We supply steering parts to a car maker, whose next small car needs an intermediate steering shaft between the column and the steering gear.
The shaft has to turn two corners, change its length and pass through the bulkhead.

1. Volume is 200,000 a year. Unit price matters a good deal: this is a mid-priced car part, but a safety part.
2. The two bends are 30 degrees each, in planes 40 degrees apart. The steering must still turn evenly. Each bend must turn fully round at up to 35 degrees while the shaft is being fitted.
3. The bend centres lie 415 to 445 mm apart in the car. The shaft must close at least 45 mm below 415, for fitting and for a crash.
4. Both stub shafts have an 11/16-36 serration, 17.5 mm across, and a 14 mm groove centred 12 mm from the tip. The car supplies one M8 socket head bolt (ISO 4762) for each.
5. The lower end is pushed through the bulkhead's rubber lip from the cabin. The lip stretches to 42 mm at most. It then runs on a round 37 mm track, 4 mm wide, centred 176 mm from the upper bend centre.
6. Daily steering takes about 10 N m. The shaft must take 200 N m, at the bends given, without permanent twist.
7. No rotary play up to 2.5 N m, and 0.5 degrees in all above that.
8. It slides by hand with 20 to 100 N, and does not fall shut or come apart. The end stop holds a brief pull of 500 N.
9. The engine side sees splash, salt and -30 to 80 °C. Grease stays in and water stays out.
10. Mass is 1.8 kg at most.

We forge, cast, machine, press, weld, heat treat and coat metal, and mould plastics and rubber. Our suppliers cover bearings, fasteners, springs, tube, bar, sheet, sintered parts and labels.

## Design

**What the car asks for**

1. **The torque to design for is 231 N m.** A bent joint makes the torque in the shaft rise and fall. At 30 degrees, 200 N m at the column peaks at 200 / cos 30 = 231 N m in the middle of the shaft.

2. **The bulkhead lip sets the size of the lower joint.** Nothing on the lower half may exceed 42 mm. I give the forks 40 mm across the ears. The upper clamp never passes the lip, so its lug can be wider.

**Turning two corners evenly**

3. **Two universal joints with needle bearings.** Rubber discs bend only a few degrees. Ball-type constant-velocity joints would run evenly by themselves, but each needs a ground bell, a cage and balls. Two plain crosses cancel each other's unevenness if the inner forks are set 40 degrees apart, like the bends. The lower fork sits on a 54-tooth serration, where 40 degrees is exactly six teeth.

4. **The cross has 10 mm journals in bought 15 mm cups.** The needles' centres are 27.05 mm apart, so each cup takes 200,000 / 27.05 = 7.4 kN, or 8.54 kN at the peak. At 26.4 mm the peak would be 8.7 kN and pass the cups' 8.6 kN static rating. Bending at the end of the journal's root radius is 8,540 x 5.7 / 98 = about 500 MPa, before its notch effect. Case-hardened 16MnCr5 suits that and gives the needles a 60 HRC track.

5. **The ears are 23 mm wide round a 15 mm seat.** A slot in each ear's tip lets the cross tilt in. It faces along the shaft, away from the sides that carry torque. The ears' inner edges are bevelled so that the forks pass each other.

**Sliding without rattle**

6. **A plastic-coated spline with sprung pads.** In a plain steel spline, 0.05 mm of play on each flank already gives 0.67 degrees at a 9.9 mm radius. Ball tracks would remove the play, but need hardened, accurate grooves in both halves. A coating moulded tight would bind when hot and damp. So the acetal teeth are cut to 0.03 mm of play a flank, which gives 0.40 degrees, and springs take up that play at low torque.

7. **Four springs of about 88 N push pads against the tube.** They press the head into the opposite flanks: 352 N at about 9 mm gives roughly 3.1 N m before play appears. The same force bears on the pads and on the flanks, so friction of 0.05 to 0.1 gives 35 to 70 N of sliding force. The boot adds perhaps 20 N.

8. **Steel carries the torque under the plastic.** The shaft has 46 mm of steel teeth. At 200 N m the coating sees about 36 MPa, at the peak 42, and under 2 MPa in daily steering. Its lasting set when hot has to be worked out. At 231 N m the 17.5 mm shank reaches 380 MPa equivalent, and the head an estimated 530 at its spring pockets, against about 750 for 23MnB4 at 32 HRC.

9. **The tube's mouth is the pull-out stop.** It is closed to 18 mm behind the head. This needs no extra part, and the 20 mm steel teeth cannot pass it. A plug stops the head at the other end, 113 mm further in.

**The tube and its weld**

10. **S355 tube, drawn to 28 x 5 mm and ordered with at least 450 MPa yield.** Its neck is turned to 24 mm. With grooves reaching 21.4 mm, 231 N m gives about 400 MPa equivalent, so ordinary 355 MPa stock would not do. The spline is broached; swaging it over a toothed mandrel would need a machine of its own.

11. **The upper fork is welded on.** A 2.5 mm fillet round 28 mm carries 231 N m at about 106 MPa shear. Two flats clock the fork and back up the weld.

**Getting through the bulkhead dry**

12. **One nylon sleeve carries everything at the bulkhead.** A 37 mm track turned on the tube would waste steel and rust under the lip. The sleeve covers the neck, holds an acetal track ring and a rubber splash ring, and ends in a flange for the boot. The boot wipes the shaft and closes the tube's mouth. A wire ring presses its inner lip on.

13. **Finishes follow the weather.** The shaft and both lower forks are zinc coated; the tube and upper forks are phosphated and oiled.

**How the pieces are made**

- Forks: drop forged, so that the grain follows the ears, then milled and reamed. Three are 23MnB4, with induction-hardened ears and seats ground afterwards. The shaft's fork is 42CrMo4, tempered before cutting, so that its serration keeps its size.
- Crosses: forged, turned, case hardened and ground.
- Shaft: headed, turned, hobbed, drilled for the springs and induction hardened. Its hollow end stays soft for flaring.
- Coating: moulded over the shaft, then milled to size.
- Sleeve, track ring, plug and pads: injection moulded, with draft and cored walls.
- Boot, splash ring and journal seals: moulded rubber, with undercuts small enough to strip.
- Springs and wire ring: formed from wire.
- Bought: needle cups and the identity label.

**Order of assembly**

1. Coat the shaft and size the coating. Push on the boot and wire ring.
2. Press on the shaft's fork at the phase angle and flare the shaft's end.
3. Weld fork to tube, harden the ears, grind the seats, phosphate and oil.
4. Snap in the plug. Put both rings on the sleeve and press the sleeve on.
5. Tilt in the crosses, add the clamp forks, seals and cups, and stake the cups. Stick on the label.
6. Fit springs and pads, grease the spline, and join the halves with the pads held down. One double-width tooth allows one angle only. Close the mouth and snap the boot over the flange.
7. Test slide force, play and swing torque.

**Check against the brief**

- Bends: met. The phase is 40 degrees, and each joint turns fully at about 40 degrees of bend.
- Length: met. Centres run from 473 down to 360 mm, which is 55 mm below 415. All 46 mm of steel teeth stay engaged.
- Stubs and bolts: the serration fits, but the bolt is in doubt. Its edge lies 11 - 4 = 7 mm from the axis, right on the floor of the 14 mm groove, so it must move out by the tolerances. Each clamp has 27 of the 36 teeth, because the bolt and slit cross the rest.
- Bulkhead: met. The lower clamp is the largest piece, within 41.6 mm; the track is 37 mm across and 6 mm wide, centred at 122 + 54 = 176 mm.
- 200 N m without permanent twist: missed, by the sums. The inner edges of the cup seats yield locally, leaving an estimated 0.05 degrees of set at 200 N m. At the 231 N m peak it is more, and the roots of the ears on the shaft's fork may reach yield too. The cups' own peak of 8.54 kN is within 1% of their 8.6 kN static rating, so the maker must confirm that figure, and the load's sharing be worked out. Larger cups need larger ears, and the lip forbids those. So before release the ears of all four forks must be made harder, yet still fit to stake, safe from hydrogen cracking once coated, and without distorting the serration in the shaft's fork. The hardness, the coating and the order of hardening and broaching have to be worked out together; the model still has the softer ears. A torque test must show what remains.
- Daily 10 N m: the stress is low; wear is to be tested.
- Play: missed at the loose end of the tolerances. The drawn sizes give 0.40 degrees, but a loose pair may reach 0.6 to 0.7. The flanks need closer limits or pairing by size, and the final test must reject what is left. Also, 2.5 N m at the column peaks at 2.9 N m in the shaft. The pads' rough 3.1 N m leaves little for the springs' tolerance, so spring and slide force must be settled together.
- Slide force: estimated at 55 to 90 N; to be tested on every shaft. Its own weight, 15 N, can't shut it.
- 500 N pull: to be tested. The coating's tail may pass acetal's long-term strength from about 325 N. Whether it stands a brief 500 N, also when hot, must be calculated first; the steel teeth still hold the halves together.
- Heat and damp: 0.8% of swelling, about doubled because the steel holds the film sideways, takes at most about 0.013 mm of the 0.03 mm of play on a flank, so the spline stays free. Sealing and cold are to be tested. Salt stays open: the lower cross is only blackened and its cups are bare, so both need better protection.
- Mass: met, at about 1.5 kg of the 1.8 kg allowed.
- Price: not costed.

design.py (build123d, millimetres) builds the pieces and their assembly, and ends with product, the parts list, where each made piece names the folder of its shop programs. Its other words: bodies: what moves as one, the first standing still; joins: how the copies of a body hold; joints: a tree, each at 0 in the pose drawn; holds_by: the pair that keeps a setting, or hand, or load; flexible: thin and springy; stops: copies that meet at the end of a range; followers: pushed along until they touch; springs: their two ends; order: each copy with the way it comes from, and how far; show: about six seconds of the product at work; stands: false if it is held, hung or bolted down; set: formed after fitting; spins: how it spins; tube: a soft hose that may be pinched shut; part_of: the larger machine; yearly: how many are made in a year; spec: the ratings, loads, sizes and flows of such a product.

FILE: design.py
"""Telescoping intermediate steering shaft with two universal joints."""
from math import acos, asin, atan, atan2, cos, degrees, hypot, pi, radians, sin, tan

from build123d import *


# Layout. The shaft lies along x, pulled right out, with the column's joint at x = 0.
CENTRES = 473
PHASE = 40  # roll of the rack's joint against the column's: six teeth of the shaft's serration
BEND = 30  # of each joint in the car
FOLD, RIVET_STOP = 93, 41.5  # swing about one axis until the yokes meet, and until an ear meets the shaft's riveted end
TILT, TILT_AT, TILT_PATH = 28, (7.5, 0, 12.5), [(-9, -10), (-25, 0)]  # how a cross leaves a yoke

# Fork of every yoke: cross at the origin, cups along z, hub toward +x
FORK_R, TIP_R, EAR_W, EAR_BORE, GAP = 20, 19.5, 23, 15, 24  # the ears end in full half rounds
EAR_FLAT, EAR_BEVEL = 19, 30  # the ears' inner edges are bevelled, so that the two yokes pass each other in a bend
EAR_ROOT, ROOT_R, CROTCH, CROTCH_R, EDGE_R = 17.5, 3, 21, 2, 1.5
LEAD_W, LEAD_SPAN, LEAD_R = 11, 32, 2  # slot in the ears' tips that lets the cross be tilted in, clear of the seats' loaded sides
STAKE_W, STAKE_REACH, STAKE_H = 7, 0.7, 0.5  # two stakes a cup, on the ear's crown

# Clamp yokes, for an M8 socket head pinch bolt (ISO 4762) that lies in the stub's 14 mm groove
CLAMP_L, HUB_START, HUB_CHAMFER, LUG_TIP, LUG_R = 42, 21.5, 3, 19, 4
BOLT, BOLT_CLEAR, BOLT_SINK, BOLT_X, BOLT_Y, SEAT_D, SLIT = 8, 8.5, 10, 34.5, 11, 15, 2
COLUMN_HUB_R, COLUMN_LUG_W, COLUMN_SEAT = 17.5, 31, 15
RACK_HUB_R, RACK_LUG_W, RACK_SEAT, RACK_INDEX = 18.5, 23, 12.5, 20
SERRATION_D, SERRATION_ROOT, SERRATIONS, SERRATION_LAND, BARE = 17.5, 16.3, 36, 0.25, 48  # 11/16-36 steering serration
FUNNEL_D = 19.5  # countersink that leads the stub in

# Inner yokes
TUBE_YOKE_L, WELD_FACE_R = 31.5, 17.5  # the weld's bead on the hub's end is not drawn
SOCKET, SOCKET_PLAY, YOKE_BORE = 24, 0.1, 22.5
SPIGOT_D, FLATS, FLATS_R = 27.5, 25, 6.5  # two flats on the tube's end clock it and back up the weld
SHAFT_YOKE_L, COLLAR_R = 32, 12.3
STUB_TEETH, STUB_MODULE, STUB_GRIP = 54, 0.4, 0.02  # the shaft's serration, tight on each flank
STUB_RELIEF, STUB_SINK = 0.05, 21.5  # room at the tips of the yoke's serration, and its lead-in
WEB_T, CHIP_W, CHIP_D = 2.3, 3, 27  # the socket's floor, and the room for the broach's chips
RIVET_D, RIVET_HOLE, RIVET_HEAD, RIVET_BORE, RIVET_DEEP, RIVET_STOCK = 15.5, 16, 19, 12, 3, 0.9  # the shaft's hollow end, flared in the floor

# Cross, cups and seals, measured from the cross's centre
BALL_R, CROSS_T, SHOULDER, JOURNAL_FILLET = 9.2, 13, 6.8, 1
JOURNAL_D, JOURNAL_END, JOURNAL_CHAMFER = 10, 17.3, 0.5  # graded to its needles, without play
CUP_D, CUP_TOP = 15.05, 18.6  # 10 x 15 x 9 needle cup, 0.05 tight in its ear
CUP_L, CUP_LIP, NEEDLE_D, NEEDLES = 9, 0.6, 1.5, 23
SEAL_D, SEAL_BORE, SEAL_H = 14, 9.5, 3.3  # squeezed to 2.8 between the shoulder and the cup's rounded mouth

# Outer tube, measured from the column's joint
TUBE_X, TUBE_D, NECK_D, TAPER_START, TAPER_END, SPLINE_END = SOCKET + 0.5, 28, 24, 110, 123, 279.5
LIP_T, LIP_X, LIP_BORE, LIP_L = 1.25, 1.2, 18, 3.9  # the mouth, closed to a 45 degree cone
TUBE_BORE, SPLINE_START = 21.5, 108  # the spline is broached in the drawn tube instead of swaged on a mandrel
PLUG_L, PLUG_WALL, BARB_D, BARB_L, VENT_D = 10, 1.6, 22.3, 2.5, 1.5
CATCH_D, CATCH_W, SNAP_PLAY = 22.6, 3, 0.3  # groove for the plug's barb, and the end play of a snapped piece
LABEL_X, LABEL_L, LABEL_W, LABEL_T, LABEL_ROLL = 66, 50, 23, 0.15, 14

# Inner shaft and sliding spline
SHAFT_D, FLARE_D, FLARE_L, FLARE_LAND, FLARE_BLEND = 17.5, 20.5, 12, 2, 40
TEETH, MODULE, PRESSURE, TOOTH_W, TOOTH_ROOT, TOOTH_TIP = 12, 1.5, 25, 2.4, SHAFT_D / 2, 10  # the steel teeth
HEAD_L, HEAD_END_R, BAND, NOSE_T = 60, 9.1, 7, 1  # in a band at each end of the head the teeth are all plastic
FILM, COAT_TIP_W, COAT_FLANK = 0.55, 2.35, 30  # the plastic teeth over them, cut to size after moulding
FLANK_PLAY, TIP_PLAY, BAND_RELIEF = 0.03, 0.1, 0.08  # room to swell; the bands' flanks stand back and never bear

# Sprung pads in the block tooth, which press the head into the tube's far flanks
PAD_XS, PAD_ROLL, POCKET_D = (12, 22, 32, 42), 1.5 * 360 / TEETH - 90, 6
PAD_D, PAD_H, PAD_FACE, PAD_CORE, PAD_ROOF = 5.8, 5, 3.2, 2.5, 2
SPRING_D, SPRING_WIRE, SPRING_COILS, SPRING_L, SPRING_FREE = 5.5, 1.1, 5, 10, 12.5  # 88 N each as fitted, so that the spline has no play up to 3 N m

# Sleeve, and what sits on it, measured from its thin end
SLEEVE_X, SLEEVE_L, SLEEVE_D, SLEEVE_ROLL, FLANGE_D, FLANGE_T = 122, 156.5, 29, 5, 32.5, 2
RIBS, RIB_START, RIB_H, RIB_R = 4, 102, 0.7, 3
RING_X, RING_W, RING_D = 51, 6, 37
SEAL_RING_X, SEAL_RING_W, SEAL_RING_D, SEAL_LIP_X, SEAL_LIP_D = 66, 10, 35, 2, 37.5
GROOVE_D, RING_PLAY, SEAL_STRETCH, RING_WALL = 28, 0.3, 1.2, 1.5
BEAD_X, BEAD_W, BEAD_H, NOTCH_D = 126, 2.7, 0.3, 23.3  # a bead in the bore snaps into a notch round the tube
DRAFT, CRUSH_RIBS, CRUSH_W, CRUSH = 0.5, 6, 1.2, 0.15  # ribs in the drafted bore grip the tube

# Boot
BOOT_X, BOOT_L, BOOT_D, BOOT_NECK_D, SKIRT_T = 289, 20.5, 35.5, 24.8, 1.5
WIRE_X, WIRE_D, WIRE_R, WIRE_BITE = 15.5, 1, 12.1, 0.25
WIRE_ARC, WIRE_PITCH, WIRE_PRELOAD = 450, 1.05, 40  # its ends overlap on the far side, and it is coiled so many degrees tighter than it sits
LIP_GRIP, SKIRT_GRIP, SKIRT_BORE = 0.4, 0.25, 29.6  # on the shaft and on the flange, a side

HEAD_X = SPLINE_END + LIP_X + NECK_D / 2 - LIP_T - HEAD_END_R - HEAD_L
SHAFT_SEAT = CENTRES - SHAFT_YOKE_L - HEAD_X
SHAFT_L = CENTRES - CROTCH - HEAD_X
STUB_ROOT, STUB_TIP = STUB_MODULE * (STUB_TEETH / 2 - 1.25), STUB_MODULE * (STUB_TEETH / 2 + 1)
CATCH_X = SPLINE_START - PLUG_L - SNAP_PLAY
NOTCH_X, NOTCH_W = SLEEVE_X + BEAD_X - SNAP_PLAY, BEAD_W + SNAP_PLAY
TRAVEL = HEAD_X - NOSE_T - SPLINE_START
BOOT_HOME = BOOT_X + SKIRT_T + FLANGE_T - SLEEVE_X - SLEEVE_L
BOOT_AWAY = HEAD_X + SHAFT_SEAT - FLARE_L - BOOT_X - BOOT_L + 2


def polar(r, angle):
    return r * cos(radians(angle)), r * sin(radians(angle))


def toothed(count, flank, turn=0):
    """Outline of equal teeth round the origin, from one flank's (radial, half width) corners."""
    tooth = [(u, -w) for u, w in flank] + flank[::-1]
    turns = [radians(turn + 360 * k / count) for k in range(count)]
    return [(u * cos(a) - w * sin(a), u * sin(a) + w * cos(a)) for a in turns for u, w in tooth]


def serration(index):
    """The clamp's bore. It has no teeth within BARE degrees of the slit, where the bolt crosses."""
    foot = SERRATION_ROOT / 2 * tan(radians(180 / SERRATIONS)) - SERRATION_LAND / 2
    outline = toothed(SERRATIONS, [(SERRATION_ROOT / 2, foot), (SERRATION_D / 2, SERRATION_LAND / 2)], 180 / SERRATIONS)
    return [(y, z) for y, z in outline if hypot(y, z) > SERRATION_D / 2 or abs(degrees(atan2(z, -y)) - index) > BARE]


def involute(r, pitch_r, width):
    """The point at radius r on the flank of a tooth that has this width on its pitch circle."""
    angle = radians(PRESSURE)
    roll = acos(pitch_r * cos(angle) / r)
    return polar(r, degrees(width / 2 / pitch_r + tan(angle) - angle - tan(roll) + roll))


def stub(grip=0, relief=0, turn=0):
    """The serration of the shaft's end; the yoke's is thinner by the grip, and relieved at tips and roots."""
    width = STUB_MODULE * pi / 2 - 2 * grip / cos(radians(PRESSURE))
    return toothed(STUB_TEETH, [involute(r + relief, STUB_MODULE * STUB_TEETH / 2, width) for r in (STUB_ROOT, STUB_TIP)], turn)


def spline():
    """Root, middle and tip of each flank of the sliding spline's steel teeth."""
    return toothed(TEETH, [involute(r, MODULE * TEETH / 2, TOOTH_W) for r in (TOOTH_ROOT, (TOOTH_ROOT + TOOTH_TIP) / 2, TOOTH_TIP)])


def coated(play=0, relief=0):
    """The coated teeth, grown by play on their flanks and by relief at tips and roots.
    The second and third teeth are one block, so that the halves go together at one angle only."""
    lean, root, tip = radians(COAT_FLANK), TOOTH_ROOT + FILM - 0.15, TOOTH_TIP + FILM
    outline = toothed(TEETH, [(u + relief, COAT_TIP_W / 2 + (tip - u - relief) * tan(lean) + play / cos(lean)) for u in (root, tip)])
    return outline[:7] + outline[9:]


def block_top(outline):
    """The height of the block tooth's flat top."""
    return (Vector(outline[6]) + Vector(outline[7])).length / 2


def pockets():
    """The floor of each spring's pocket, with z toward the block tooth. The pads bear on the roof of that tooth's groove in the tube."""
    return [Rot(PAD_ROLL, 0, 0) * Pos(x, 0, block_top(coated(FLANK_PLAY, TIP_PLAY)) - PAD_H - SPRING_L) for x in PAD_XS]


def pocket_room():
    with BuildPart() as room:
        with BuildSketch(*pockets()):
            Circle(POCKET_D / 2)
        extrude(amount=SHAFT_D)
    return room.part


def spigot(play=0):
    """The section of the tube's end, round with two flats."""
    with BuildSketch() as section:
        Circle(SPIGOT_D / 2 + play)
        Rectangle(FLATS + 2 * play, 2 * TUBE_D, mode=Mode.INTERSECT)
        fillet([v for v in section.vertices() if abs(v.Y) > 1], FLATS_R + play)
    return section.sketch


def turned(profile, rounds=()):
    """An (x, radius) profile revolved about x; rounds are (corner's number, radius)."""
    with BuildPart() as body:
        with BuildSketch() as section:
            Polygon(*profile, align=None)
            for corner, radius in rounds:
                fillet(section.vertices().sort_by_distance(profile[corner])[0], radius)
        revolve(axis=Axis.X)
    return body.part


def countersink(x, d, way):
    """A 90 degree cone with its mouth at x and its tip that way along x."""
    return turned([(x, 0), (x, d / 2), (x + way * d / 2, 0)])


def prism(outline, start, end):
    """A (y, z) outline drawn out along x."""
    with BuildPart() as body:
        with BuildSketch(Plane.YZ.offset(start)):
            Polygon(*outline, align=None)
        extrude(amount=end - start, dir=(1, 0, 0))
    return body.part


def splined(outline, start, end):
    """A spline drawn out along x, with an arc through the three points of each flank, and round tips and roots."""
    with BuildPart() as body:
        with BuildSketch(Plane.YZ.offset(start)):
            with BuildLine():
                for k in range(0, len(outline), 3):
                    RadiusArc(outline[k - 1], outline[k], -hypot(*outline[k]))
                    ThreePointArc(*outline[k:k + 3])
            make_face()
        extrude(amount=end - start, dir=(1, 0, 0))
    return body.part


def fork(hub, rounds, ramp_end):
    """Both ears as one block with a round back, running into the hub's profile."""
    nose, end, wide = EAR_W / 2, hub[-1][0], FORK_R + 1
    with BuildPart() as body:
        add(turned([*hub, (end, 0), (-2 * nose, 0), (-2 * nose, 2 * TIP_R - FORK_R), (0, FORK_R)], [*rounds, (-1, 60)]))
        with BuildSketch() as plan:
            with BuildLine():
                ThreePointArc((0, nose), (-nose, 0), (0, -nose))
                Polyline((0, -nose), (EAR_ROOT, -nose), (ramp_end, -wide), (CLAMP_L, -wide), (CLAMP_L, wide), (ramp_end, wide), (EAR_ROOT, nose), (0, nose))
            make_face()
            fillet(plan.vertices().filter_by_position(Axis.X, 1, EAR_ROOT), ROOT_R)
        extrude(amount=wide, both=True, mode=Mode.INTERSECT)
        fillet(body.edges(Select.NEW), EDGE_R)
    return body.part


def gap():
    """The room between the ears."""
    edge = (FORK_R + 3, GAP / 2 + (FORK_R + 3 - EAR_FLAT / 2) * tan(radians(EAR_BEVEL)))
    ear = [edge, (EAR_FLAT / 2, GAP / 2), (-EAR_FLAT / 2, GAP / 2), (-edge[0], edge[1])]
    with BuildPart() as room:
        add(prism(ear + [(-y, -z) for y, z in ear], -EAR_W, CROTCH))
        fillet(room.faces().sort_by(Axis.X)[-1].edges(), CROTCH_R)
    return room.part


def machine_ears(body, staked):
    """Cuts the gap and the cups' seats into a forged yoke, and stakes the seats' mouths."""
    with BuildPart() as yoke:
        add(body)
        add(gap(), mode=Mode.SUBTRACT)
        with BuildSketch(Plane.YZ):
            RectangleRounded(LEAD_W, LEAD_SPAN, LEAD_R)
        extrude(amount=-EAR_W, mode=Mode.SUBTRACT)
        Hole(EAR_BORE / 2)
        for side in (Plane.XY, -Plane.XY) if staked else ():
            with BuildSketch(side.offset(CUP_TOP)) as stakes:
                Circle(EAR_BORE / 2 + STAKE_REACH)
                Circle(EAR_BORE / 2 - STAKE_REACH, mode=Mode.SUBTRACT)
                Rectangle(EAR_W, STAKE_W, mode=Mode.INTERSECT)
            extrude(stakes.sketch, FORK_R, side.z_dir, mode=Mode.SUBTRACT)
            extrude(stakes.sketch, STAKE_H, side.z_dir)
    return yoke.part


def clamp_forging(hub_r, lug_w, index):
    """A fork with a round hub, and a lug toward -y whose sides run tangent into the hub."""
    corner = atan2(lug_w / 2, LUG_TIP) + acos(hub_r / hypot(lug_w / 2, LUG_TIP))
    y, z = -hub_r * cos(corner), hub_r * sin(corner)
    with BuildPart() as body:
        with BuildSketch(Plane.YZ.offset(HUB_START).rotated((-index, 0, 0))) as section:
            with BuildLine():
                Polyline((y, z), (-LUG_TIP, lug_w / 2), (-LUG_TIP, -lug_w / 2), (y, -z))
                ThreePointArc((y, -z), (hub_r, 0), (y, z))
            make_face()
            fillet(section.vertices().group_by(Axis.X)[0], LUG_R)
        extrude(amount=CLAMP_L - HUB_START)
        chamfer(body.faces().sort_by(Axis.X)[0].edges(), HUB_CHAMFER)
        fillet(body.faces().sort_by(Axis.X)[-1].edges(), EDGE_R)
        add(fork([(CROTCH - 1, FORK_R), (CROTCH + 6, FORK_R - 4.5)], [(0, 8)], CROTCH + 6))
    return body.part


def clamp_yoke(hub_r, lug_w, seat, index, flat, staked):
    bolt = Rot(-index, 0, 0) * Pos(BOLT_X, -BOLT_Y, 0)
    with BuildPart() as yoke:
        add(machine_ears(clamp_forging(hub_r, lug_w, index), staked))
        with BuildSketch(bolt * Pos(0, 0, seat)):  # the bolt's head bears on a spot face, or on a flat that is open to the end
            Circle(SEAT_D / 2)
            if flat:
                with Locations((SEAT_D / 2, -SEAT_D / 2)):
                    RectangleRounded(2 * SEAT_D, 2 * SEAT_D, SEAT_D / 2)
        extrude(amount=FORK_R, mode=Mode.SUBTRACT)
        with Locations(bolt):
            Hole(BOLT / 2)  # M8 beyond the slit
            with Locations((0, 0, seat)):
                CounterSinkHole(BOLT_CLEAR / 2, BOLT_SINK / 2, seat, 90)
            with Locations((0, BOLT_Y / 2, 0)):
                Box(CLAMP_L, FORK_R, SLIT, align=(Align.CENTER, Align.MAX, Align.CENTER), mode=Mode.SUBTRACT)
        add(prism(serration(index), CROTCH - 1, CLAMP_L), mode=Mode.SUBTRACT)
        add(countersink(CLAMP_L, FUNNEL_D, -1), mode=Mode.SUBTRACT)
    return yoke.part


def make_column_yoke(staked=True):
    return clamp_yoke(COLUMN_HUB_R, COLUMN_LUG_W, COLUMN_SEAT, 0, False, staked)


def make_rack_yoke(staked=True):
    return clamp_yoke(RACK_HUB_R, RACK_LUG_W, RACK_SEAT, RACK_INDEX, True, staked)


def tube_yoke_forging():
    hub = [(CROTCH + 2, FORK_R), (CROTCH + 7, WELD_FACE_R), (TUBE_YOKE_L, WELD_FACE_R)]
    return fork(hub, [(0, 8), (1, 3)], CROTCH + 1.5)


def make_tube_yoke(staked=True):
    with BuildPart() as yoke:
        add(machine_ears(tube_yoke_forging(), staked))
        with Locations(Plane.YZ.offset(TUBE_YOKE_L)):
            Hole(YOKE_BORE / 2, TUBE_YOKE_L - EAR_ROOT)
        with BuildSketch(Plane.YZ.offset(SOCKET)):
            add(spigot(SOCKET_PLAY), rotation=90)
        extrude(amount=TUBE_YOKE_L - SOCKET, mode=Mode.SUBTRACT)
    return yoke.part


def shaft_yoke_forging():
    hub = [(CROTCH + 3, FORK_R), (SHAFT_YOKE_L - 3, COLLAR_R + 2), (SHAFT_YOKE_L - 2.5, COLLAR_R + 0.4), (SHAFT_YOKE_L, COLLAR_R)]
    return fork(hub, [(0, 8), (1, 2)], CROTCH + 1.5)


def yoke_serration():
    return stub(STUB_GRIP, STUB_RELIEF, 90 - PHASE)


def make_shaft_yoke(staked=True):
    floor = CROTCH + WEB_T
    with BuildPart() as yoke:
        add(machine_ears(shaft_yoke_forging(), staked))
        add(turned([(CROTCH, 0), (CROTCH, RIVET_HOLE / 2), (floor, RIVET_HOLE / 2), (floor, CHIP_D / 2), (floor + CHIP_W, CHIP_D / 2),
                    (floor + CHIP_W, 0)]), mode=Mode.SUBTRACT)
        add(prism(yoke_serration(), floor + CHIP_W, SHAFT_YOKE_L), mode=Mode.SUBTRACT)
        add([countersink(CROTCH, RIVET_HEAD, 1), countersink(SHAFT_YOKE_L, STUB_SINK, -1)], mode=Mode.SUBTRACT)
    return yoke.part


def cross_body():
    with BuildPart() as body:
        Sphere(BALL_R, rotation=(0, 90, 0))
        Box(CROSS_T, 2 * BALL_R, 2 * BALL_R, mode=Mode.INTERSECT)
    return body.part


def make_cross():
    r = JOURNAL_D / 2
    journal = turned([(0, 0), (0, r), (SHOULDER - 1, r), (SHOULDER, r + JOURNAL_FILLET + 0.1), (SHOULDER, r), (JOURNAL_END - JOURNAL_CHAMFER, r),
                      (JOURNAL_END, r - JOURNAL_CHAMFER), (JOURNAL_END, 0)], [(4, JOURNAL_FILLET)])
    with BuildPart() as cross:
        add(cross_body())
        Box(2 * BALL_R, 2 * SHOULDER, 2 * SHOULDER, mode=Mode.INTERSECT)
        for turn in range(0, 360, 90):
            add(Rot(turn, 0, 0) * Rot(0, -90, 0) * journal)
    return cross.part


def make_needle_cup():
    """Along x from the cross's centre. Its mouth is drawn in as a lead, and it is pressed home until the dome in its floor bears on the journal."""
    mouth, race, floor, lip = CUP_TOP - CUP_L, JOURNAL_D / 2 + NEEDLE_D, JOURNAL_END + 0.2, JOURNAL_D / 2 + 0.2
    return turned([(mouth, CUP_D / 2 - 0.5), (mouth + 2, CUP_D / 2), (CUP_TOP, CUP_D / 2), (CUP_TOP, 5.6), (CUP_TOP - 0.3, 5.2), (CUP_TOP - 0.3, 3.4), (CUP_TOP - 0.1, 3),
                   (CUP_TOP - 0.1, 1.8), (CUP_TOP - 0.5, 1), (CUP_TOP - 0.5, 0), (JOURNAL_END, 0), (JOURNAL_END, 1), (floor, 2), (floor, lip), (floor - 0.6, race),
                   (mouth + CUP_LIP, race), (mouth + CUP_LIP, lip), (mouth, lip)], [(0, 0.6), (2, 0.3)])


def make_needles():
    pitch_r, start = (JOURNAL_D + NEEDLE_D) / 2, CUP_TOP - CUP_L + CUP_LIP + 0.05
    with BuildPart() as needles:
        with BuildSketch(Plane.YZ.offset(start)):
            Circle(pitch_r + 0.3)  # a full ring of needles drawn as one
            Circle(pitch_r - 0.3, mode=Mode.SUBTRACT)
            with PolarLocations(pitch_r, NEEDLES):
                Circle(NEEDLE_D / 2)
        extrude(amount=JOURNAL_END - JOURNAL_CHAMFER - start)
    return needles.part


def make_journal_seal():
    bore, r, lip = SEAL_BORE / 2, SEAL_D / 2, SHOULDER + SEAL_H
    return turned([(SHOULDER + JOURNAL_FILLET, bore), (SHOULDER, bore + JOURNAL_FILLET), (SHOULDER, r - 0.5), (SHOULDER + 1, r), (lip, r),
                   (lip, r - 0.55), (lip - 0.9, r - 0.7), (lip - 0.9, bore)])

def make_outer_tube(closed=True):
    r, bore = NECK_D / 2, NECK_D / 2 - LIP_T
    with BuildPart() as tube:
        add(turned([(TUBE_YOKE_L, 0), (TUBE_YOKE_L, TUBE_D / 2), (TAPER_START, TUBE_D / 2), (TAPER_END, r),
                    (NOTCH_X, r), (NOTCH_X, NOTCH_D / 2), (NOTCH_X + NOTCH_W, NOTCH_D / 2), (NOTCH_X + NOTCH_W, r), (SPLINE_END, r), (SPLINE_END, 0)]))
        with BuildSketch(Plane.YZ.offset(TUBE_X)):
            add(spigot())
        extrude(amount=TUBE_YOKE_L - TUBE_X)
        add(turned([(TUBE_X, 0), (TUBE_X, TUBE_BORE / 2), (CATCH_X, TUBE_BORE / 2), (CATCH_X, CATCH_D / 2), (CATCH_X + CATCH_W, CATCH_D / 2),
                    (CATCH_X + CATCH_W, TUBE_BORE / 2), (SPLINE_START, TUBE_BORE / 2), (SPLINE_START, 0)]), mode=Mode.SUBTRACT)
        add([prism(coated(FLANK_PLAY, TIP_PLAY), SPLINE_START, SPLINE_END), countersink(SPLINE_END, 2 * bore, -1)], mode=Mode.SUBTRACT)
        with Locations((SPLINE_END, 0, 0)):
            if closed:  # a conical die closes the mouth behind the shaft's head, as the pull-out stop
                end, wall = LIP_X + bore - LIP_BORE / 2, LIP_T * sin(radians(45))
                add(turned([(0, bore), (LIP_X, bore), (end, LIP_BORE / 2), (end + wall, LIP_BORE / 2 + wall), (LIP_X + LIP_T * tan(radians(22.5)), r), (0, r)],
                           [(1, LIP_T), (4, 2 * LIP_T)]))
            else:
                add(turned([(0, bore), (0, r), (LIP_L, r), (LIP_L, bore)]))
    return tube.part

def make_bore_plug():
    """A cup whose floor, at x = 0, stops the shaft. Its barbed rim snaps into the tube, and the slide breathes through its vent."""
    r, barb = TUBE_BORE / 2 - 0.1, BARB_D / 2
    with BuildPart() as plug:
        add(turned([(-PLUG_L, barb), (0.5 - PLUG_L, barb), (BARB_L - PLUG_L, r), (-0.5, r - 0.1), (0, r - 0.4), (0, 0), (-PLUG_WALL, 0),
                    (-PLUG_WALL, r - PLUG_WALL - 0.1), (-PLUG_L, r - PLUG_WALL + 0.2)], [(7, 0.8)]))
        with Locations(Plane.YZ * Pos(r / 2, 0, 0)):
            Hole(VENT_D / 2)
    return plug.part


def make_inner_shaft(riveted=True):
    r, floor, sink = SHAFT_D / 2, SHAFT_L - WEB_T, (RIVET_HEAD - RIVET_D) / 2
    if riveted:
        end = [(SHAFT_L - sink, RIVET_D / 2), (SHAFT_L, RIVET_HEAD / 2), (SHAFT_L, RIVET_BORE / 2 + 0.8), (SHAFT_L - 0.8, RIVET_BORE / 2)]
    else:
        end = [(SHAFT_L + RIVET_STOCK, RIVET_D / 2), (SHAFT_L + RIVET_STOCK, RIVET_BORE / 2)]
    with BuildPart() as shaft:
        add(prism(stub(), SHAFT_SEAT, floor))
        add(countersink(SHAFT_SEAT, 2 * (floor - SHAFT_SEAT + FLARE_D / 2), 1), mode=Mode.INTERSECT)  # the serration's lead-in
        add(turned([(0, 0), (0, r), (SHAFT_SEAT - FLARE_L, r), (SHAFT_SEAT - FLARE_LAND, FLARE_D / 2), (SHAFT_SEAT, FLARE_D / 2), (SHAFT_SEAT, RIVET_D / 2), *end,
                    (SHAFT_L - RIVET_DEEP, RIVET_BORE / 2), (SHAFT_L - RIVET_DEEP, 0)], [(2, FLARE_BLEND)]))
        add(turned([(SHAFT_L - RIVET_DEEP, 0), (SHAFT_L - RIVET_DEEP, RIVET_BORE / 2), (floor, RIVET_BORE / 2), (floor, 0)]), mode=Mode.SUBTRACT)
        add(splined(spline(), BAND, HEAD_L - BAND))
        add(pocket_room(), mode=Mode.SUBTRACT)
    return shaft.part


def coated_head(stock=0):
    """The coating's outside, with stock for sizing. Its teeth are chamfered at both ends: the nose leads in, and the tail meets the tube's closed mouth."""
    band, tail = coated(stock - BAND_RELIEF, stock), HEAD_L - BAND
    with BuildPart() as head:
        add([prism(band, -NOSE_T, BAND), prism(coated(stock, stock), BAND, tail), prism(band, tail, HEAD_L)])
        add(turned([(-NOSE_T, 0), (-NOSE_T, 3), (-0.9, HEAD_END_R), (1.1, HEAD_END_R + 2), (HEAD_L - 2, HEAD_END_R + 2),
                    (HEAD_L, HEAD_END_R), (HEAD_L, 0)]), mode=Mode.INTERSECT)
        add(pocket_room(), mode=Mode.SUBTRACT)
    return head.part


def make_spline_coating():
    with BuildPart() as coating:
        add(coated_head())
        add(make_inner_shaft(), mode=Mode.SUBTRACT)
    return coating.part


def make_pad():
    """Along x from its spring's end. Its face is coned off as a lead-in."""
    r = PAD_D / 2
    return turned([(0, PAD_CORE / 2), (0, r), (PAD_H - 0.6, r - 0.04), (PAD_H, PAD_FACE / 2), (PAD_H, 0), (PAD_H - PAD_ROOF, 0), (PAD_H - PAD_ROOF, PAD_CORE / 2 - 0.05)], [(6, 0.5)])


def make_pad_spring():
    with BuildPart() as spring:
        with BuildSketch():
            Circle(SPRING_D / 2)
            Circle(SPRING_D / 2 - SPRING_WIRE, mode=Mode.SUBTRACT)
        extrude(amount=SPRING_L)
    return spring.part


def sleeve_bore():
    """It opens both ways from the bead, and the crush ribs stand in it."""
    waist, bead, slope = NECK_D / 2 + 0.05, NECK_D / 2 - BEAD_H, tan(radians(DRAFT))
    with BuildPart() as bore:
        add(turned([(0, 0), (0, waist + BEAD_X * slope), (BEAD_X, waist), (BEAD_X + BEAD_H, bead + 0.05), (BEAD_X + BEAD_W, bead), (BEAD_X + BEAD_W, waist),
                    (SLEEVE_L, waist + (SLEEVE_L - BEAD_X) * slope), (SLEEVE_L, 0)]))
        for k in range(CRUSH_RIBS):
            with BuildSketch(Plane.XY.rotated((360 * k / CRUSH_RIBS, 0, 0))):
                Polygon((0, SLEEVE_D / 2), (8, NECK_D / 2 - CRUSH), (SLEEVE_L, NECK_D / 2 - CRUSH), (SLEEVE_L, SLEEVE_D / 2), align=None)
            extrude(amount=CRUSH_W / 2, both=True, mode=Mode.SUBTRACT)
    return bore.part


def make_sleeve():
    r, flange = SLEEVE_D / 2, SLEEVE_L - FLANGE_T
    grooves = [p for x, w in ((RING_X - SNAP_PLAY, RING_W + SNAP_PLAY), (SEAL_RING_X, SEAL_RING_W)) for p in ((x, r), (x, GROOVE_D / 2), (x + w, GROOVE_D / 2), (x + w, r))]
    rib = turned([(RIB_START, 0), (RIB_START, RIB_R - RIB_H - 0.2), (RIB_START + 4, RIB_R), (flange + 0.5, RIB_R), (flange + 0.5, 0)])
    with BuildPart() as sleeve:
        add(turned([(0, 0), (0, r - 0.6), (5, r), *grooves, (flange, r), (flange + 0.4, FLANGE_D / 2),
                    (SLEEVE_L - 0.4, FLANGE_D / 2), (SLEEVE_L, r), (SLEEVE_L, 0)]))
        for k in range(RIBS):
            add(Rot(360 * k / RIBS, 0, 0) * Pos(0, 0, r + RIB_H - RIB_R) * rib)
        add(sleeve_bore(), mode=Mode.SUBTRACT)
    return sleeve.part


def make_bearing_ring():
    bore, r, floor = (GROOVE_D + RING_PLAY) / 2, RING_D / 2, RING_W - RING_WALL
    coring = [(0, bore + RING_WALL), (floor, bore + RING_WALL + 0.1), (floor, r - RING_WALL - 0.1), (0, r - RING_WALL)]
    return turned([(0, bore), *coring, (0, r), (RING_W, r), (RING_W, bore)], [(2, 0.5), (3, 0.5), (6, 0.5)])


def make_seal_ring():
    bore, r, lip = (GROOVE_D - SEAL_STRETCH) / 2, SEAL_RING_D / 2, SEAL_LIP_D / 2
    return turned([(0, bore), (0, r - 1.2), (SEAL_LIP_X, lip), (SEAL_LIP_X + 0.6, lip), (SEAL_LIP_X + 1, r), (SEAL_RING_W, r), (SEAL_RING_W, bore)], [(5, 0.8)])


def make_boot():
    """A wiper and a sealing lip under the wire ring run on the shaft, with grease between them. Its skirt snaps over the sleeve's flange."""
    r, neck, lip, groove, seat = BOOT_D / 2, BOOT_NECK_D / 2, SHAFT_D / 2 - LIP_GRIP, SKIRT_T + FLANGE_T, FLANGE_D / 2 - SKIRT_GRIP
    bed, half = WIRE_R - WIRE_D / 2 + WIRE_BITE, (WIRE_PITCH * WIRE_ARC / 360 + WIRE_D) / 2
    outside = [(0, r), (6.2, r), (9, neck + 1.6), (11, neck + 1.4), (12, neck), (WIRE_X - half, neck), (WIRE_X - half, bed), (WIRE_X + half, bed),
               (WIRE_X + half, neck + 0.1), (BOOT_L - 2.5, neck), (BOOT_L - 1.5, lip + 2.1), (BOOT_L, lip + 1.5)]
    inside = [(BOOT_L, lip), (BOOT_L - 0.8, lip), (BOOT_L - 1.8, lip + 0.8), (WIRE_X + 1.5, lip + 0.8), (WIRE_X + 0.5, lip), (WIRE_X - 0.5, lip),
              (groove + 5.5, NECK_D / 2 - 0.8), (groove + 5.2, NECK_D / 2 + 0.3), (groove + 0.1, r - 3), (groove + 0.1, seat),
              (SKIRT_T, seat), (SKIRT_T + 0.1, SKIRT_BORE / 2), (0.9, SKIRT_BORE / 2), (0, seat)]
    return turned(outside + inside, [(0, 1.5), (1, 3), (9, 1)])


def wire_coil():
    length = WIRE_PITCH * WIRE_ARC / 360
    return Helix(WIRE_PITCH, length, WIRE_R, center=(-length / 2, 0, 0), direction=(1, 0, 0), mode=Mode.PRIVATE)


def make_wire_ring():
    coil = wire_coil()
    with BuildPart() as ring:
        with BuildSketch(Plane(coil @ 0, z_dir=coil % 0)):
            Circle(WIRE_D / 2)
        sweep(path=coil, is_frenet=True)
    return ring.part


def make_label():
    with BuildPart() as label:
        with BuildSketch():
            RectangleRounded(LABEL_L, LABEL_W, 1.5)
        extrude(amount=TUBE_D)
        Cylinder(TUBE_D / 2 + LABEL_T, 2 * LABEL_L, rotation=(0, 90, 0), mode=Mode.INTERSECT)
        Cylinder(TUBE_D / 2, 2 * LABEL_L, rotation=(0, 90, 0), mode=Mode.SUBTRACT)
    return label.part


UPPER = Pos(0, 0, FORK_R)
LOWER = UPPER * Pos(CENTRES, 0, 0) * Rot(PHASE, 0, 0)
SHAFT = UPPER * Pos(HEAD_X, 0, 0)
SEATS = [SHAFT * floor for floor in pockets()]
SLEEVE = UPPER * Pos(SLEEVE_X, 0, 0) * Rot(SLEEVE_ROLL, 0, 0)
TUBE_YOKE, COLUMN_YOKE = UPPER * Rot(90, 0, 0), UPPER * Rot(0, 0, 180)
SHAFT_YOKE, RACK_YOKE = LOWER * Rot(90, 0, 180), LOWER
JOURNALS = [joint * Rot(turn, 0, 0) * Rot(0, -90, 0) for joint in (UPPER, LOWER) for turn in range(0, 360, 90)]
PADS, SPRINGS = [[f"{name}-{k + 1}" for k in range(len(PAD_XS))] for name in ("Pad", "Pad spring")]
YOKES = ["Column yoke-1", "Tube yoke-1"] * 2 + ["Rack yoke-1", "Shaft yoke-1"] * 2  # the yoke round each journal


def way(place, *vector):
    return list((place * Pos(*vector)).position - place.position)


def tilt_in(copy, yoke, cross_moves):
    """One journal goes deep into an ear, and the other is swung in past the second ear."""
    sign, leaving = (1, yoke) if cross_moves else (-1, yoke * Rot(0, -TILT, 0))
    return {"put": [copy], "turn": {"at": list((yoke * Pos(*TILT_AT)).position), "axis": way(yoke, 0, 1, 0), "angle": sign * TILT},
            "path": [way(leaving, sign * x, 0, sign * z) for x, z in TILT_PATH]}


def build_joint(cross, inner_place, clamp, clamp_place):
    """Both yokes go on the cross; then each journal gets its seal and its cup through the ear."""
    cups = [{"put": [f"{name}-{k + 1}" for name in names], "from": way(JOURNALS[k], 1, 0, 0), "travel": 15}
            for k in range(4 * cross - 4, 4 * cross) for names in (["Journal seal"], ["Needle cup", "Needles"])]
    return [tilt_in(f"Cross-{cross}", inner_place, True), tilt_in(clamp, clamp_place, False), *cups]


def hinge(name, on, moves, joint, axis, swing):
    return {"name": name, "type": "hinge", "on": on, "moves": moves, "at": list(joint.position), "axis": way(joint, *axis), "range": [-swing, swing],
            "holds_by": "load"}  # it swings freely until the column and the pinion hold it at its angle


def steering(turn):
    """The joints' angles when the shaft has turned so far, with both stub shafts standing at BEND."""
    rock = degrees(atan(tan(radians(BEND)) * sin(radians(turn))))
    swing = degrees(asin(sin(radians(BEND)) * cos(radians(turn))))
    return {"spin": turn, "upper rock": rock, "column swing": swing, "lower rock": rock, "rack swing": swing}


def held_in(yoke):
    return [yoke] + [f"Needle cup-{k}" for k, name in enumerate(YOKES, 1) if name == yoke]


def carried_by(cross):
    return [f"Cross-{cross}"] + [f"{name}-{4 * cross - k}" for name in ("Journal seal", "Needles") for k in range(4)]


if __name__ == "__main__":
    cross, cup, needles, seal = make_cross(), make_needle_cup(), make_needles(), make_journal_seal()
    pad, spring = make_pad(), make_pad_spring()
    assembly = Compound(children=[
        UPPER * make_outer_tube(),  # Outer tube-1
        TUBE_YOKE * make_tube_yoke(),  # Tube yoke-1
        COLUMN_YOKE * make_column_yoke(),  # Column yoke-1
        SHAFT * make_inner_shaft(),  # Inner shaft-1
        SHAFT * make_spline_coating(),  # Spline coating-1
        *[seat * spring for seat in SEATS],  # Pad spring
        *[seat * Pos(0, 0, SPRING_L) * Rot(0, -90, 0) * pad for seat in SEATS],  # Pad
        SHAFT_YOKE * make_shaft_yoke(),  # Shaft yoke-1
        RACK_YOKE * make_rack_yoke(),  # Rack yoke-1
        *[joint * cross for joint in (UPPER, LOWER)],  # Cross
        *[place * cup for place in JOURNALS],  # Needle cup
        *[place * needles for place in JOURNALS],  # Needles
        *[place * seal for place in JOURNALS],  # Journal seal
        UPPER * Pos(SPLINE_START, 0, 0) * make_bore_plug(),  # Bore plug-1
        SLEEVE * make_sleeve(),  # Sleeve-1
        SLEEVE * Pos(RING_X, 0, 0) * make_bearing_ring(),  # Bearing ring-1
        SLEEVE * Pos(SEAL_RING_X, 0, 0) * make_seal_ring(),  # Seal ring-1
        UPPER * Pos(BOOT_X, 0, 0) * make_boot(),  # Boot-1
        UPPER * Pos(BOOT_X + WIRE_X, 0, 0) * Rot(225, 0, 0) * make_wire_ring(),  # Wire ring-1
        UPPER * Pos(LABEL_X, 0, 0) * Rot(LABEL_ROLL, 0, 0) * make_label(),  # Label-1
    ])

BEARING = f"drawn cup needle bearing for universal joints, {JOURNAL_D} x {EAR_BORE} x {CUP_L}"
STEEL, HRC = "bolt steel 23MnB4", 32  # the shaft and three yokes' ears are induction hardened and tempered; the cups' seats are ground after that
TEMPERED_STEEL = "alloy steel 42CrMo4"  # the forging comes quenched and tempered to 30 HRC, and is reamed and broached in that state
TUBE_STEEL = "structural steel S355"
PHOSPHATED, ZINC = "#5e4638 phosphated steel", "#85857f zinc steel"
product = {
    "name": "Telescoping intermediate steering shaft",
    "yearly": 200000,
    "part_of": "car steering system",
    "stands": False,
    "pieces": {
        "Outer tube": {"folder": "outer_tube", "material": TUBE_STEEL, "finish": PHOSPHATED, "set": True},
        "Tube yoke": {"folder": "tube_yoke", "material": STEEL, "finish": PHOSPHATED, "set": True},
        "Column yoke": {"folder": "column_yoke", "material": STEEL, "finish": PHOSPHATED, "set": True},
        "Inner shaft": {"folder": "inner_shaft", "material": STEEL, "finish": ZINC, "set": True},
        "Shaft yoke": {"folder": "shaft_yoke", "material": TEMPERED_STEEL, "finish": ZINC, "set": True},
        "Rack yoke": {"folder": "rack_yoke", "material": STEEL, "finish": ZINC, "set": True},
        "Cross": {"folder": "cross", "material": "case-hardening steel 16MnCr5", "finish": "blackened steel"},
        "Spline coating": {"folder": "spline_coating", "material": "acetal (POM)", "finish": "#d8d2b8 plastic"},
        "Pad": {"folder": "pad", "material": "acetal (POM)", "finish": "#d8d2b8 plastic"},
        "Pad spring": {"folder": "pad_spring", "material": "spring steel", "finish": PHOSPHATED},
        "Journal seal": {"folder": "journal_seal", "material": "rubber NBR", "finish": "black rubber"},
        "Bore plug": {"folder": "bore_plug", "material": "acetal (POM)", "finish": "black plastic"},
        "Sleeve": {"folder": "sleeve", "material": "PA6", "finish": "#1b1e22 plastic"},
        "Bearing ring": {"folder": "bearing_ring", "material": "acetal (POM)", "finish": "#c2b078 plastic"},
        "Seal ring": {"folder": "seal_ring", "material": "rubber EPDM", "finish": "black rubber"},
        "Boot": {"folder": "boot", "material": "rubber NBR", "finish": "black rubber"},
        "Wire ring": {"folder": "wire_ring", "material": "stainless spring steel 301", "finish": "stainless steel", "flexible": True},
        "Needle cup": {"bought": BEARING, "material": "case-hardened sheet steel", "finish": "#6e6a64 steel", "grams": 4.5},
        "Needles": {"bought": BEARING, "material": "bearing steel 100Cr6", "finish": "bright steel", "grams": 2.8},
        "Label": {"bought": f"self-adhesive polyester label {LABEL_L} x 27", "material": "PET", "finish": "#d5d8de plastic", "grams": 0.3},
    },
    "bodies": {
        "tube": ["Outer tube-1", *held_in("Tube yoke-1"), "Bore plug-1", "Sleeve-1", "Bearing ring-1", "Seal ring-1", "Label-1"],
        "upper cross": carried_by(1),
        "column yoke": held_in("Column yoke-1"),
        "shaft": ["Inner shaft-1", "Spline coating-1", *SPRINGS, *held_in("Shaft yoke-1")],
        "pads": PADS,
        "lower cross": carried_by(2),
        "rack yoke": held_in("Rack yoke-1"),
        "boot": ["Boot-1", "Wire ring-1"],
    },
    "joins": [
        ["Tube yoke-1", "Outer tube-1", "weld"],  # MAG fillet with 2.5 mm legs all round the hub's end
        ["Inner shaft-1", "Shaft yoke-1", "press"],
        ["Inner shaft-1", "Shaft yoke-1", "stake"],
        ["Spline coating-1", "Inner shaft-1", "overmould"],
        ["Bore plug-1", "Outer tube-1", "snap"],
        ["Sleeve-1", "Outer tube-1", "press"],  # on its crush ribs
        ["Sleeve-1", "Outer tube-1", "snap"],
        ["Bearing ring-1", "Sleeve-1", "snap"],
        ["Seal ring-1", "Sleeve-1", "press"],  # stretched into its groove
        ["Wire ring-1", "Boot-1", "snap"],
        ["Label-1", "Outer tube-1", "glue"],
        *[[yoke, f"Needle cup-{k}", how] for k, yoke in enumerate(YOKES, 1) for how in ("press", "stake")],
        *[[f"Journal seal-{k + 1}", f"Cross-{k // 4 + 1}", "press"] for k in range(len(YOKES))],  # stretched onto its land
    ],
    "joints": [
        hinge("upper rock", "tube", "upper cross", UPPER, (0, 1, 0), FOLD),
        hinge("column swing", "upper cross", "column yoke", UPPER, (0, 0, 1), FOLD),
        {"name": "telescope", "type": "slide", "on": "tube", "moves": "shaft", "at": list(SHAFT.position), "axis": [1, 0, 0], "range": [-TRAVEL, 0],
         "holds_by": ["Pad-1", "Outer tube-1"]},
        {"name": "pads", "type": "slide", "on": "shaft", "moves": "pads", "at": list(SEATS[1].position), "axis": way(SEATS[1], 0, 0, 1), "range": [-TIP_PLAY, TIP_PLAY]},
        hinge("lower rock", "shaft", "lower cross", LOWER, (0, 1, 0), RIVET_STOP),
        hinge("rack swing", "lower cross", "rack yoke", LOWER, (0, 0, 1), FOLD),
        # The boot rides on the inner shaft until a hand snaps it over the sleeve's flange
        {"name": "boot", "type": "slide", "on": "tube", "moves": "boot", "at": [BOOT_X, 0, FORK_R], "axis": [1, 0, 0], "range": [-BOOT_HOME, BOOT_AWAY],
         "holds_by": ["Boot-1", "Inner shaft-1"]},
    ],
    "followers": [{"joint": "pads", "between": ["Pad-1", "Outer tube-1"], "toward": 1}],
    "springs": [{"copy": copy, "from": ["shaft", list(seat.position)], "to": ["pads", list((seat * Pos(0, 0, SPRING_L)).position)]} for copy, seat in zip(SPRINGS, SEATS)],
    "spins": {"axis": [1, 0, 0], "at": list(UPPER.position)},  # it turns between column and pinion, not freely
    "stops": [
        {"joint": "telescope", "at": 0, "between": ["Spline coating-1", "Outer tube-1"]},
        {"joint": "telescope", "at": -TRAVEL, "between": ["Spline coating-1", "Bore plug-1"]},
    ],
    "order": [
        {"put": ["Inner shaft-1"]},
        {"put": ["Spline coating-1"], "from": [-1, 0, 0], "travel": 65},
        {"put": ["Boot-1"], "from": [1, 0, 0], "travel": 170},
        {"put": ["Wire ring-1"], "from": [1, 0, 0], "travel": 155},
        {"put": ["Shaft yoke-1"], "from": [1, 0, 0], "travel": 15},  # a fixture clocks its ears to the block tooth; then the shaft's end is flared
        *build_joint(2, SHAFT_YOKE, "Rack yoke-1", RACK_YOKE),
        *[{"put": copies, "from": way(SEATS[0], 0, 0, 1), "travel": 20} for copies in (SPRINGS, PADS)],
        {"group": "tube", "steps": [
            {"put": ["Outer tube-1"]},
            {"put": ["Tube yoke-1"], "from": [-1, 0, 0], "travel": 15},  # then both are welded, the ears hardened, and all is phosphated and oiled
            {"put": ["Bore plug-1"], "from": [-1, 0, 0], "travel": 125},
            {"group": "sleeve", "steps": [
                {"put": ["Sleeve-1"]},
                {"put": ["Seal ring-1"], "from": [-1, 0, 0], "travel": 80},
                {"put": ["Bearing ring-1"], "from": [-1, 0, 0], "travel": 60}]},
            {"put": ["@sleeve"], "from": [1, 0, 0], "travel": 165},
            *build_joint(1, TUBE_YOKE, "Column yoke-1", COLUMN_YOKE),
            {"put": ["Label-1"], "from": way(Rot(LABEL_ROLL, 0, 0), 0, 0, 1), "travel": 15}]},
        {"put": ["@tube"], "from": [-1, 0, 0], "travel": 75},  # greased, with the pads held down as they enter; then the tube's mouth is closed
    ],
    "show": [
        {"move": {"telescope": -BOOT_HOME, "boot": -BOOT_HOME}, "seconds": 0.3},
        {"move": {"telescope": -90}, "seconds": 0.9},
        {"move": {"telescope": 0, **steering(0)}, "seconds": 1.2},
        *[{"move": steering(turn), "seconds": 0.15, "steady": True} for turn in range(15, 361, 15)],
    ],

    "spec": {
        "size": [CENTRES + 2 * CLAMP_L, None, None],
        "grams": 1500,
        "loads": [
            {"joint": "spin", "newton_metres": 200},  # the proof torque, which acts from clamp to clamp and on no one joint
            *[{"on": "Inner shaft-1", "newtons": 500, "way": [x, 0, 0], "at": [HEAD_X + SHAFT_SEAT, 0, FORK_R]} for x in (1, -1)],  # against each stop
        ],
        "mates": [["Column yoke-1", "M8"], ["Rack yoke-1", "M8"]],  # the pinch bolts belong to the car
    },
}
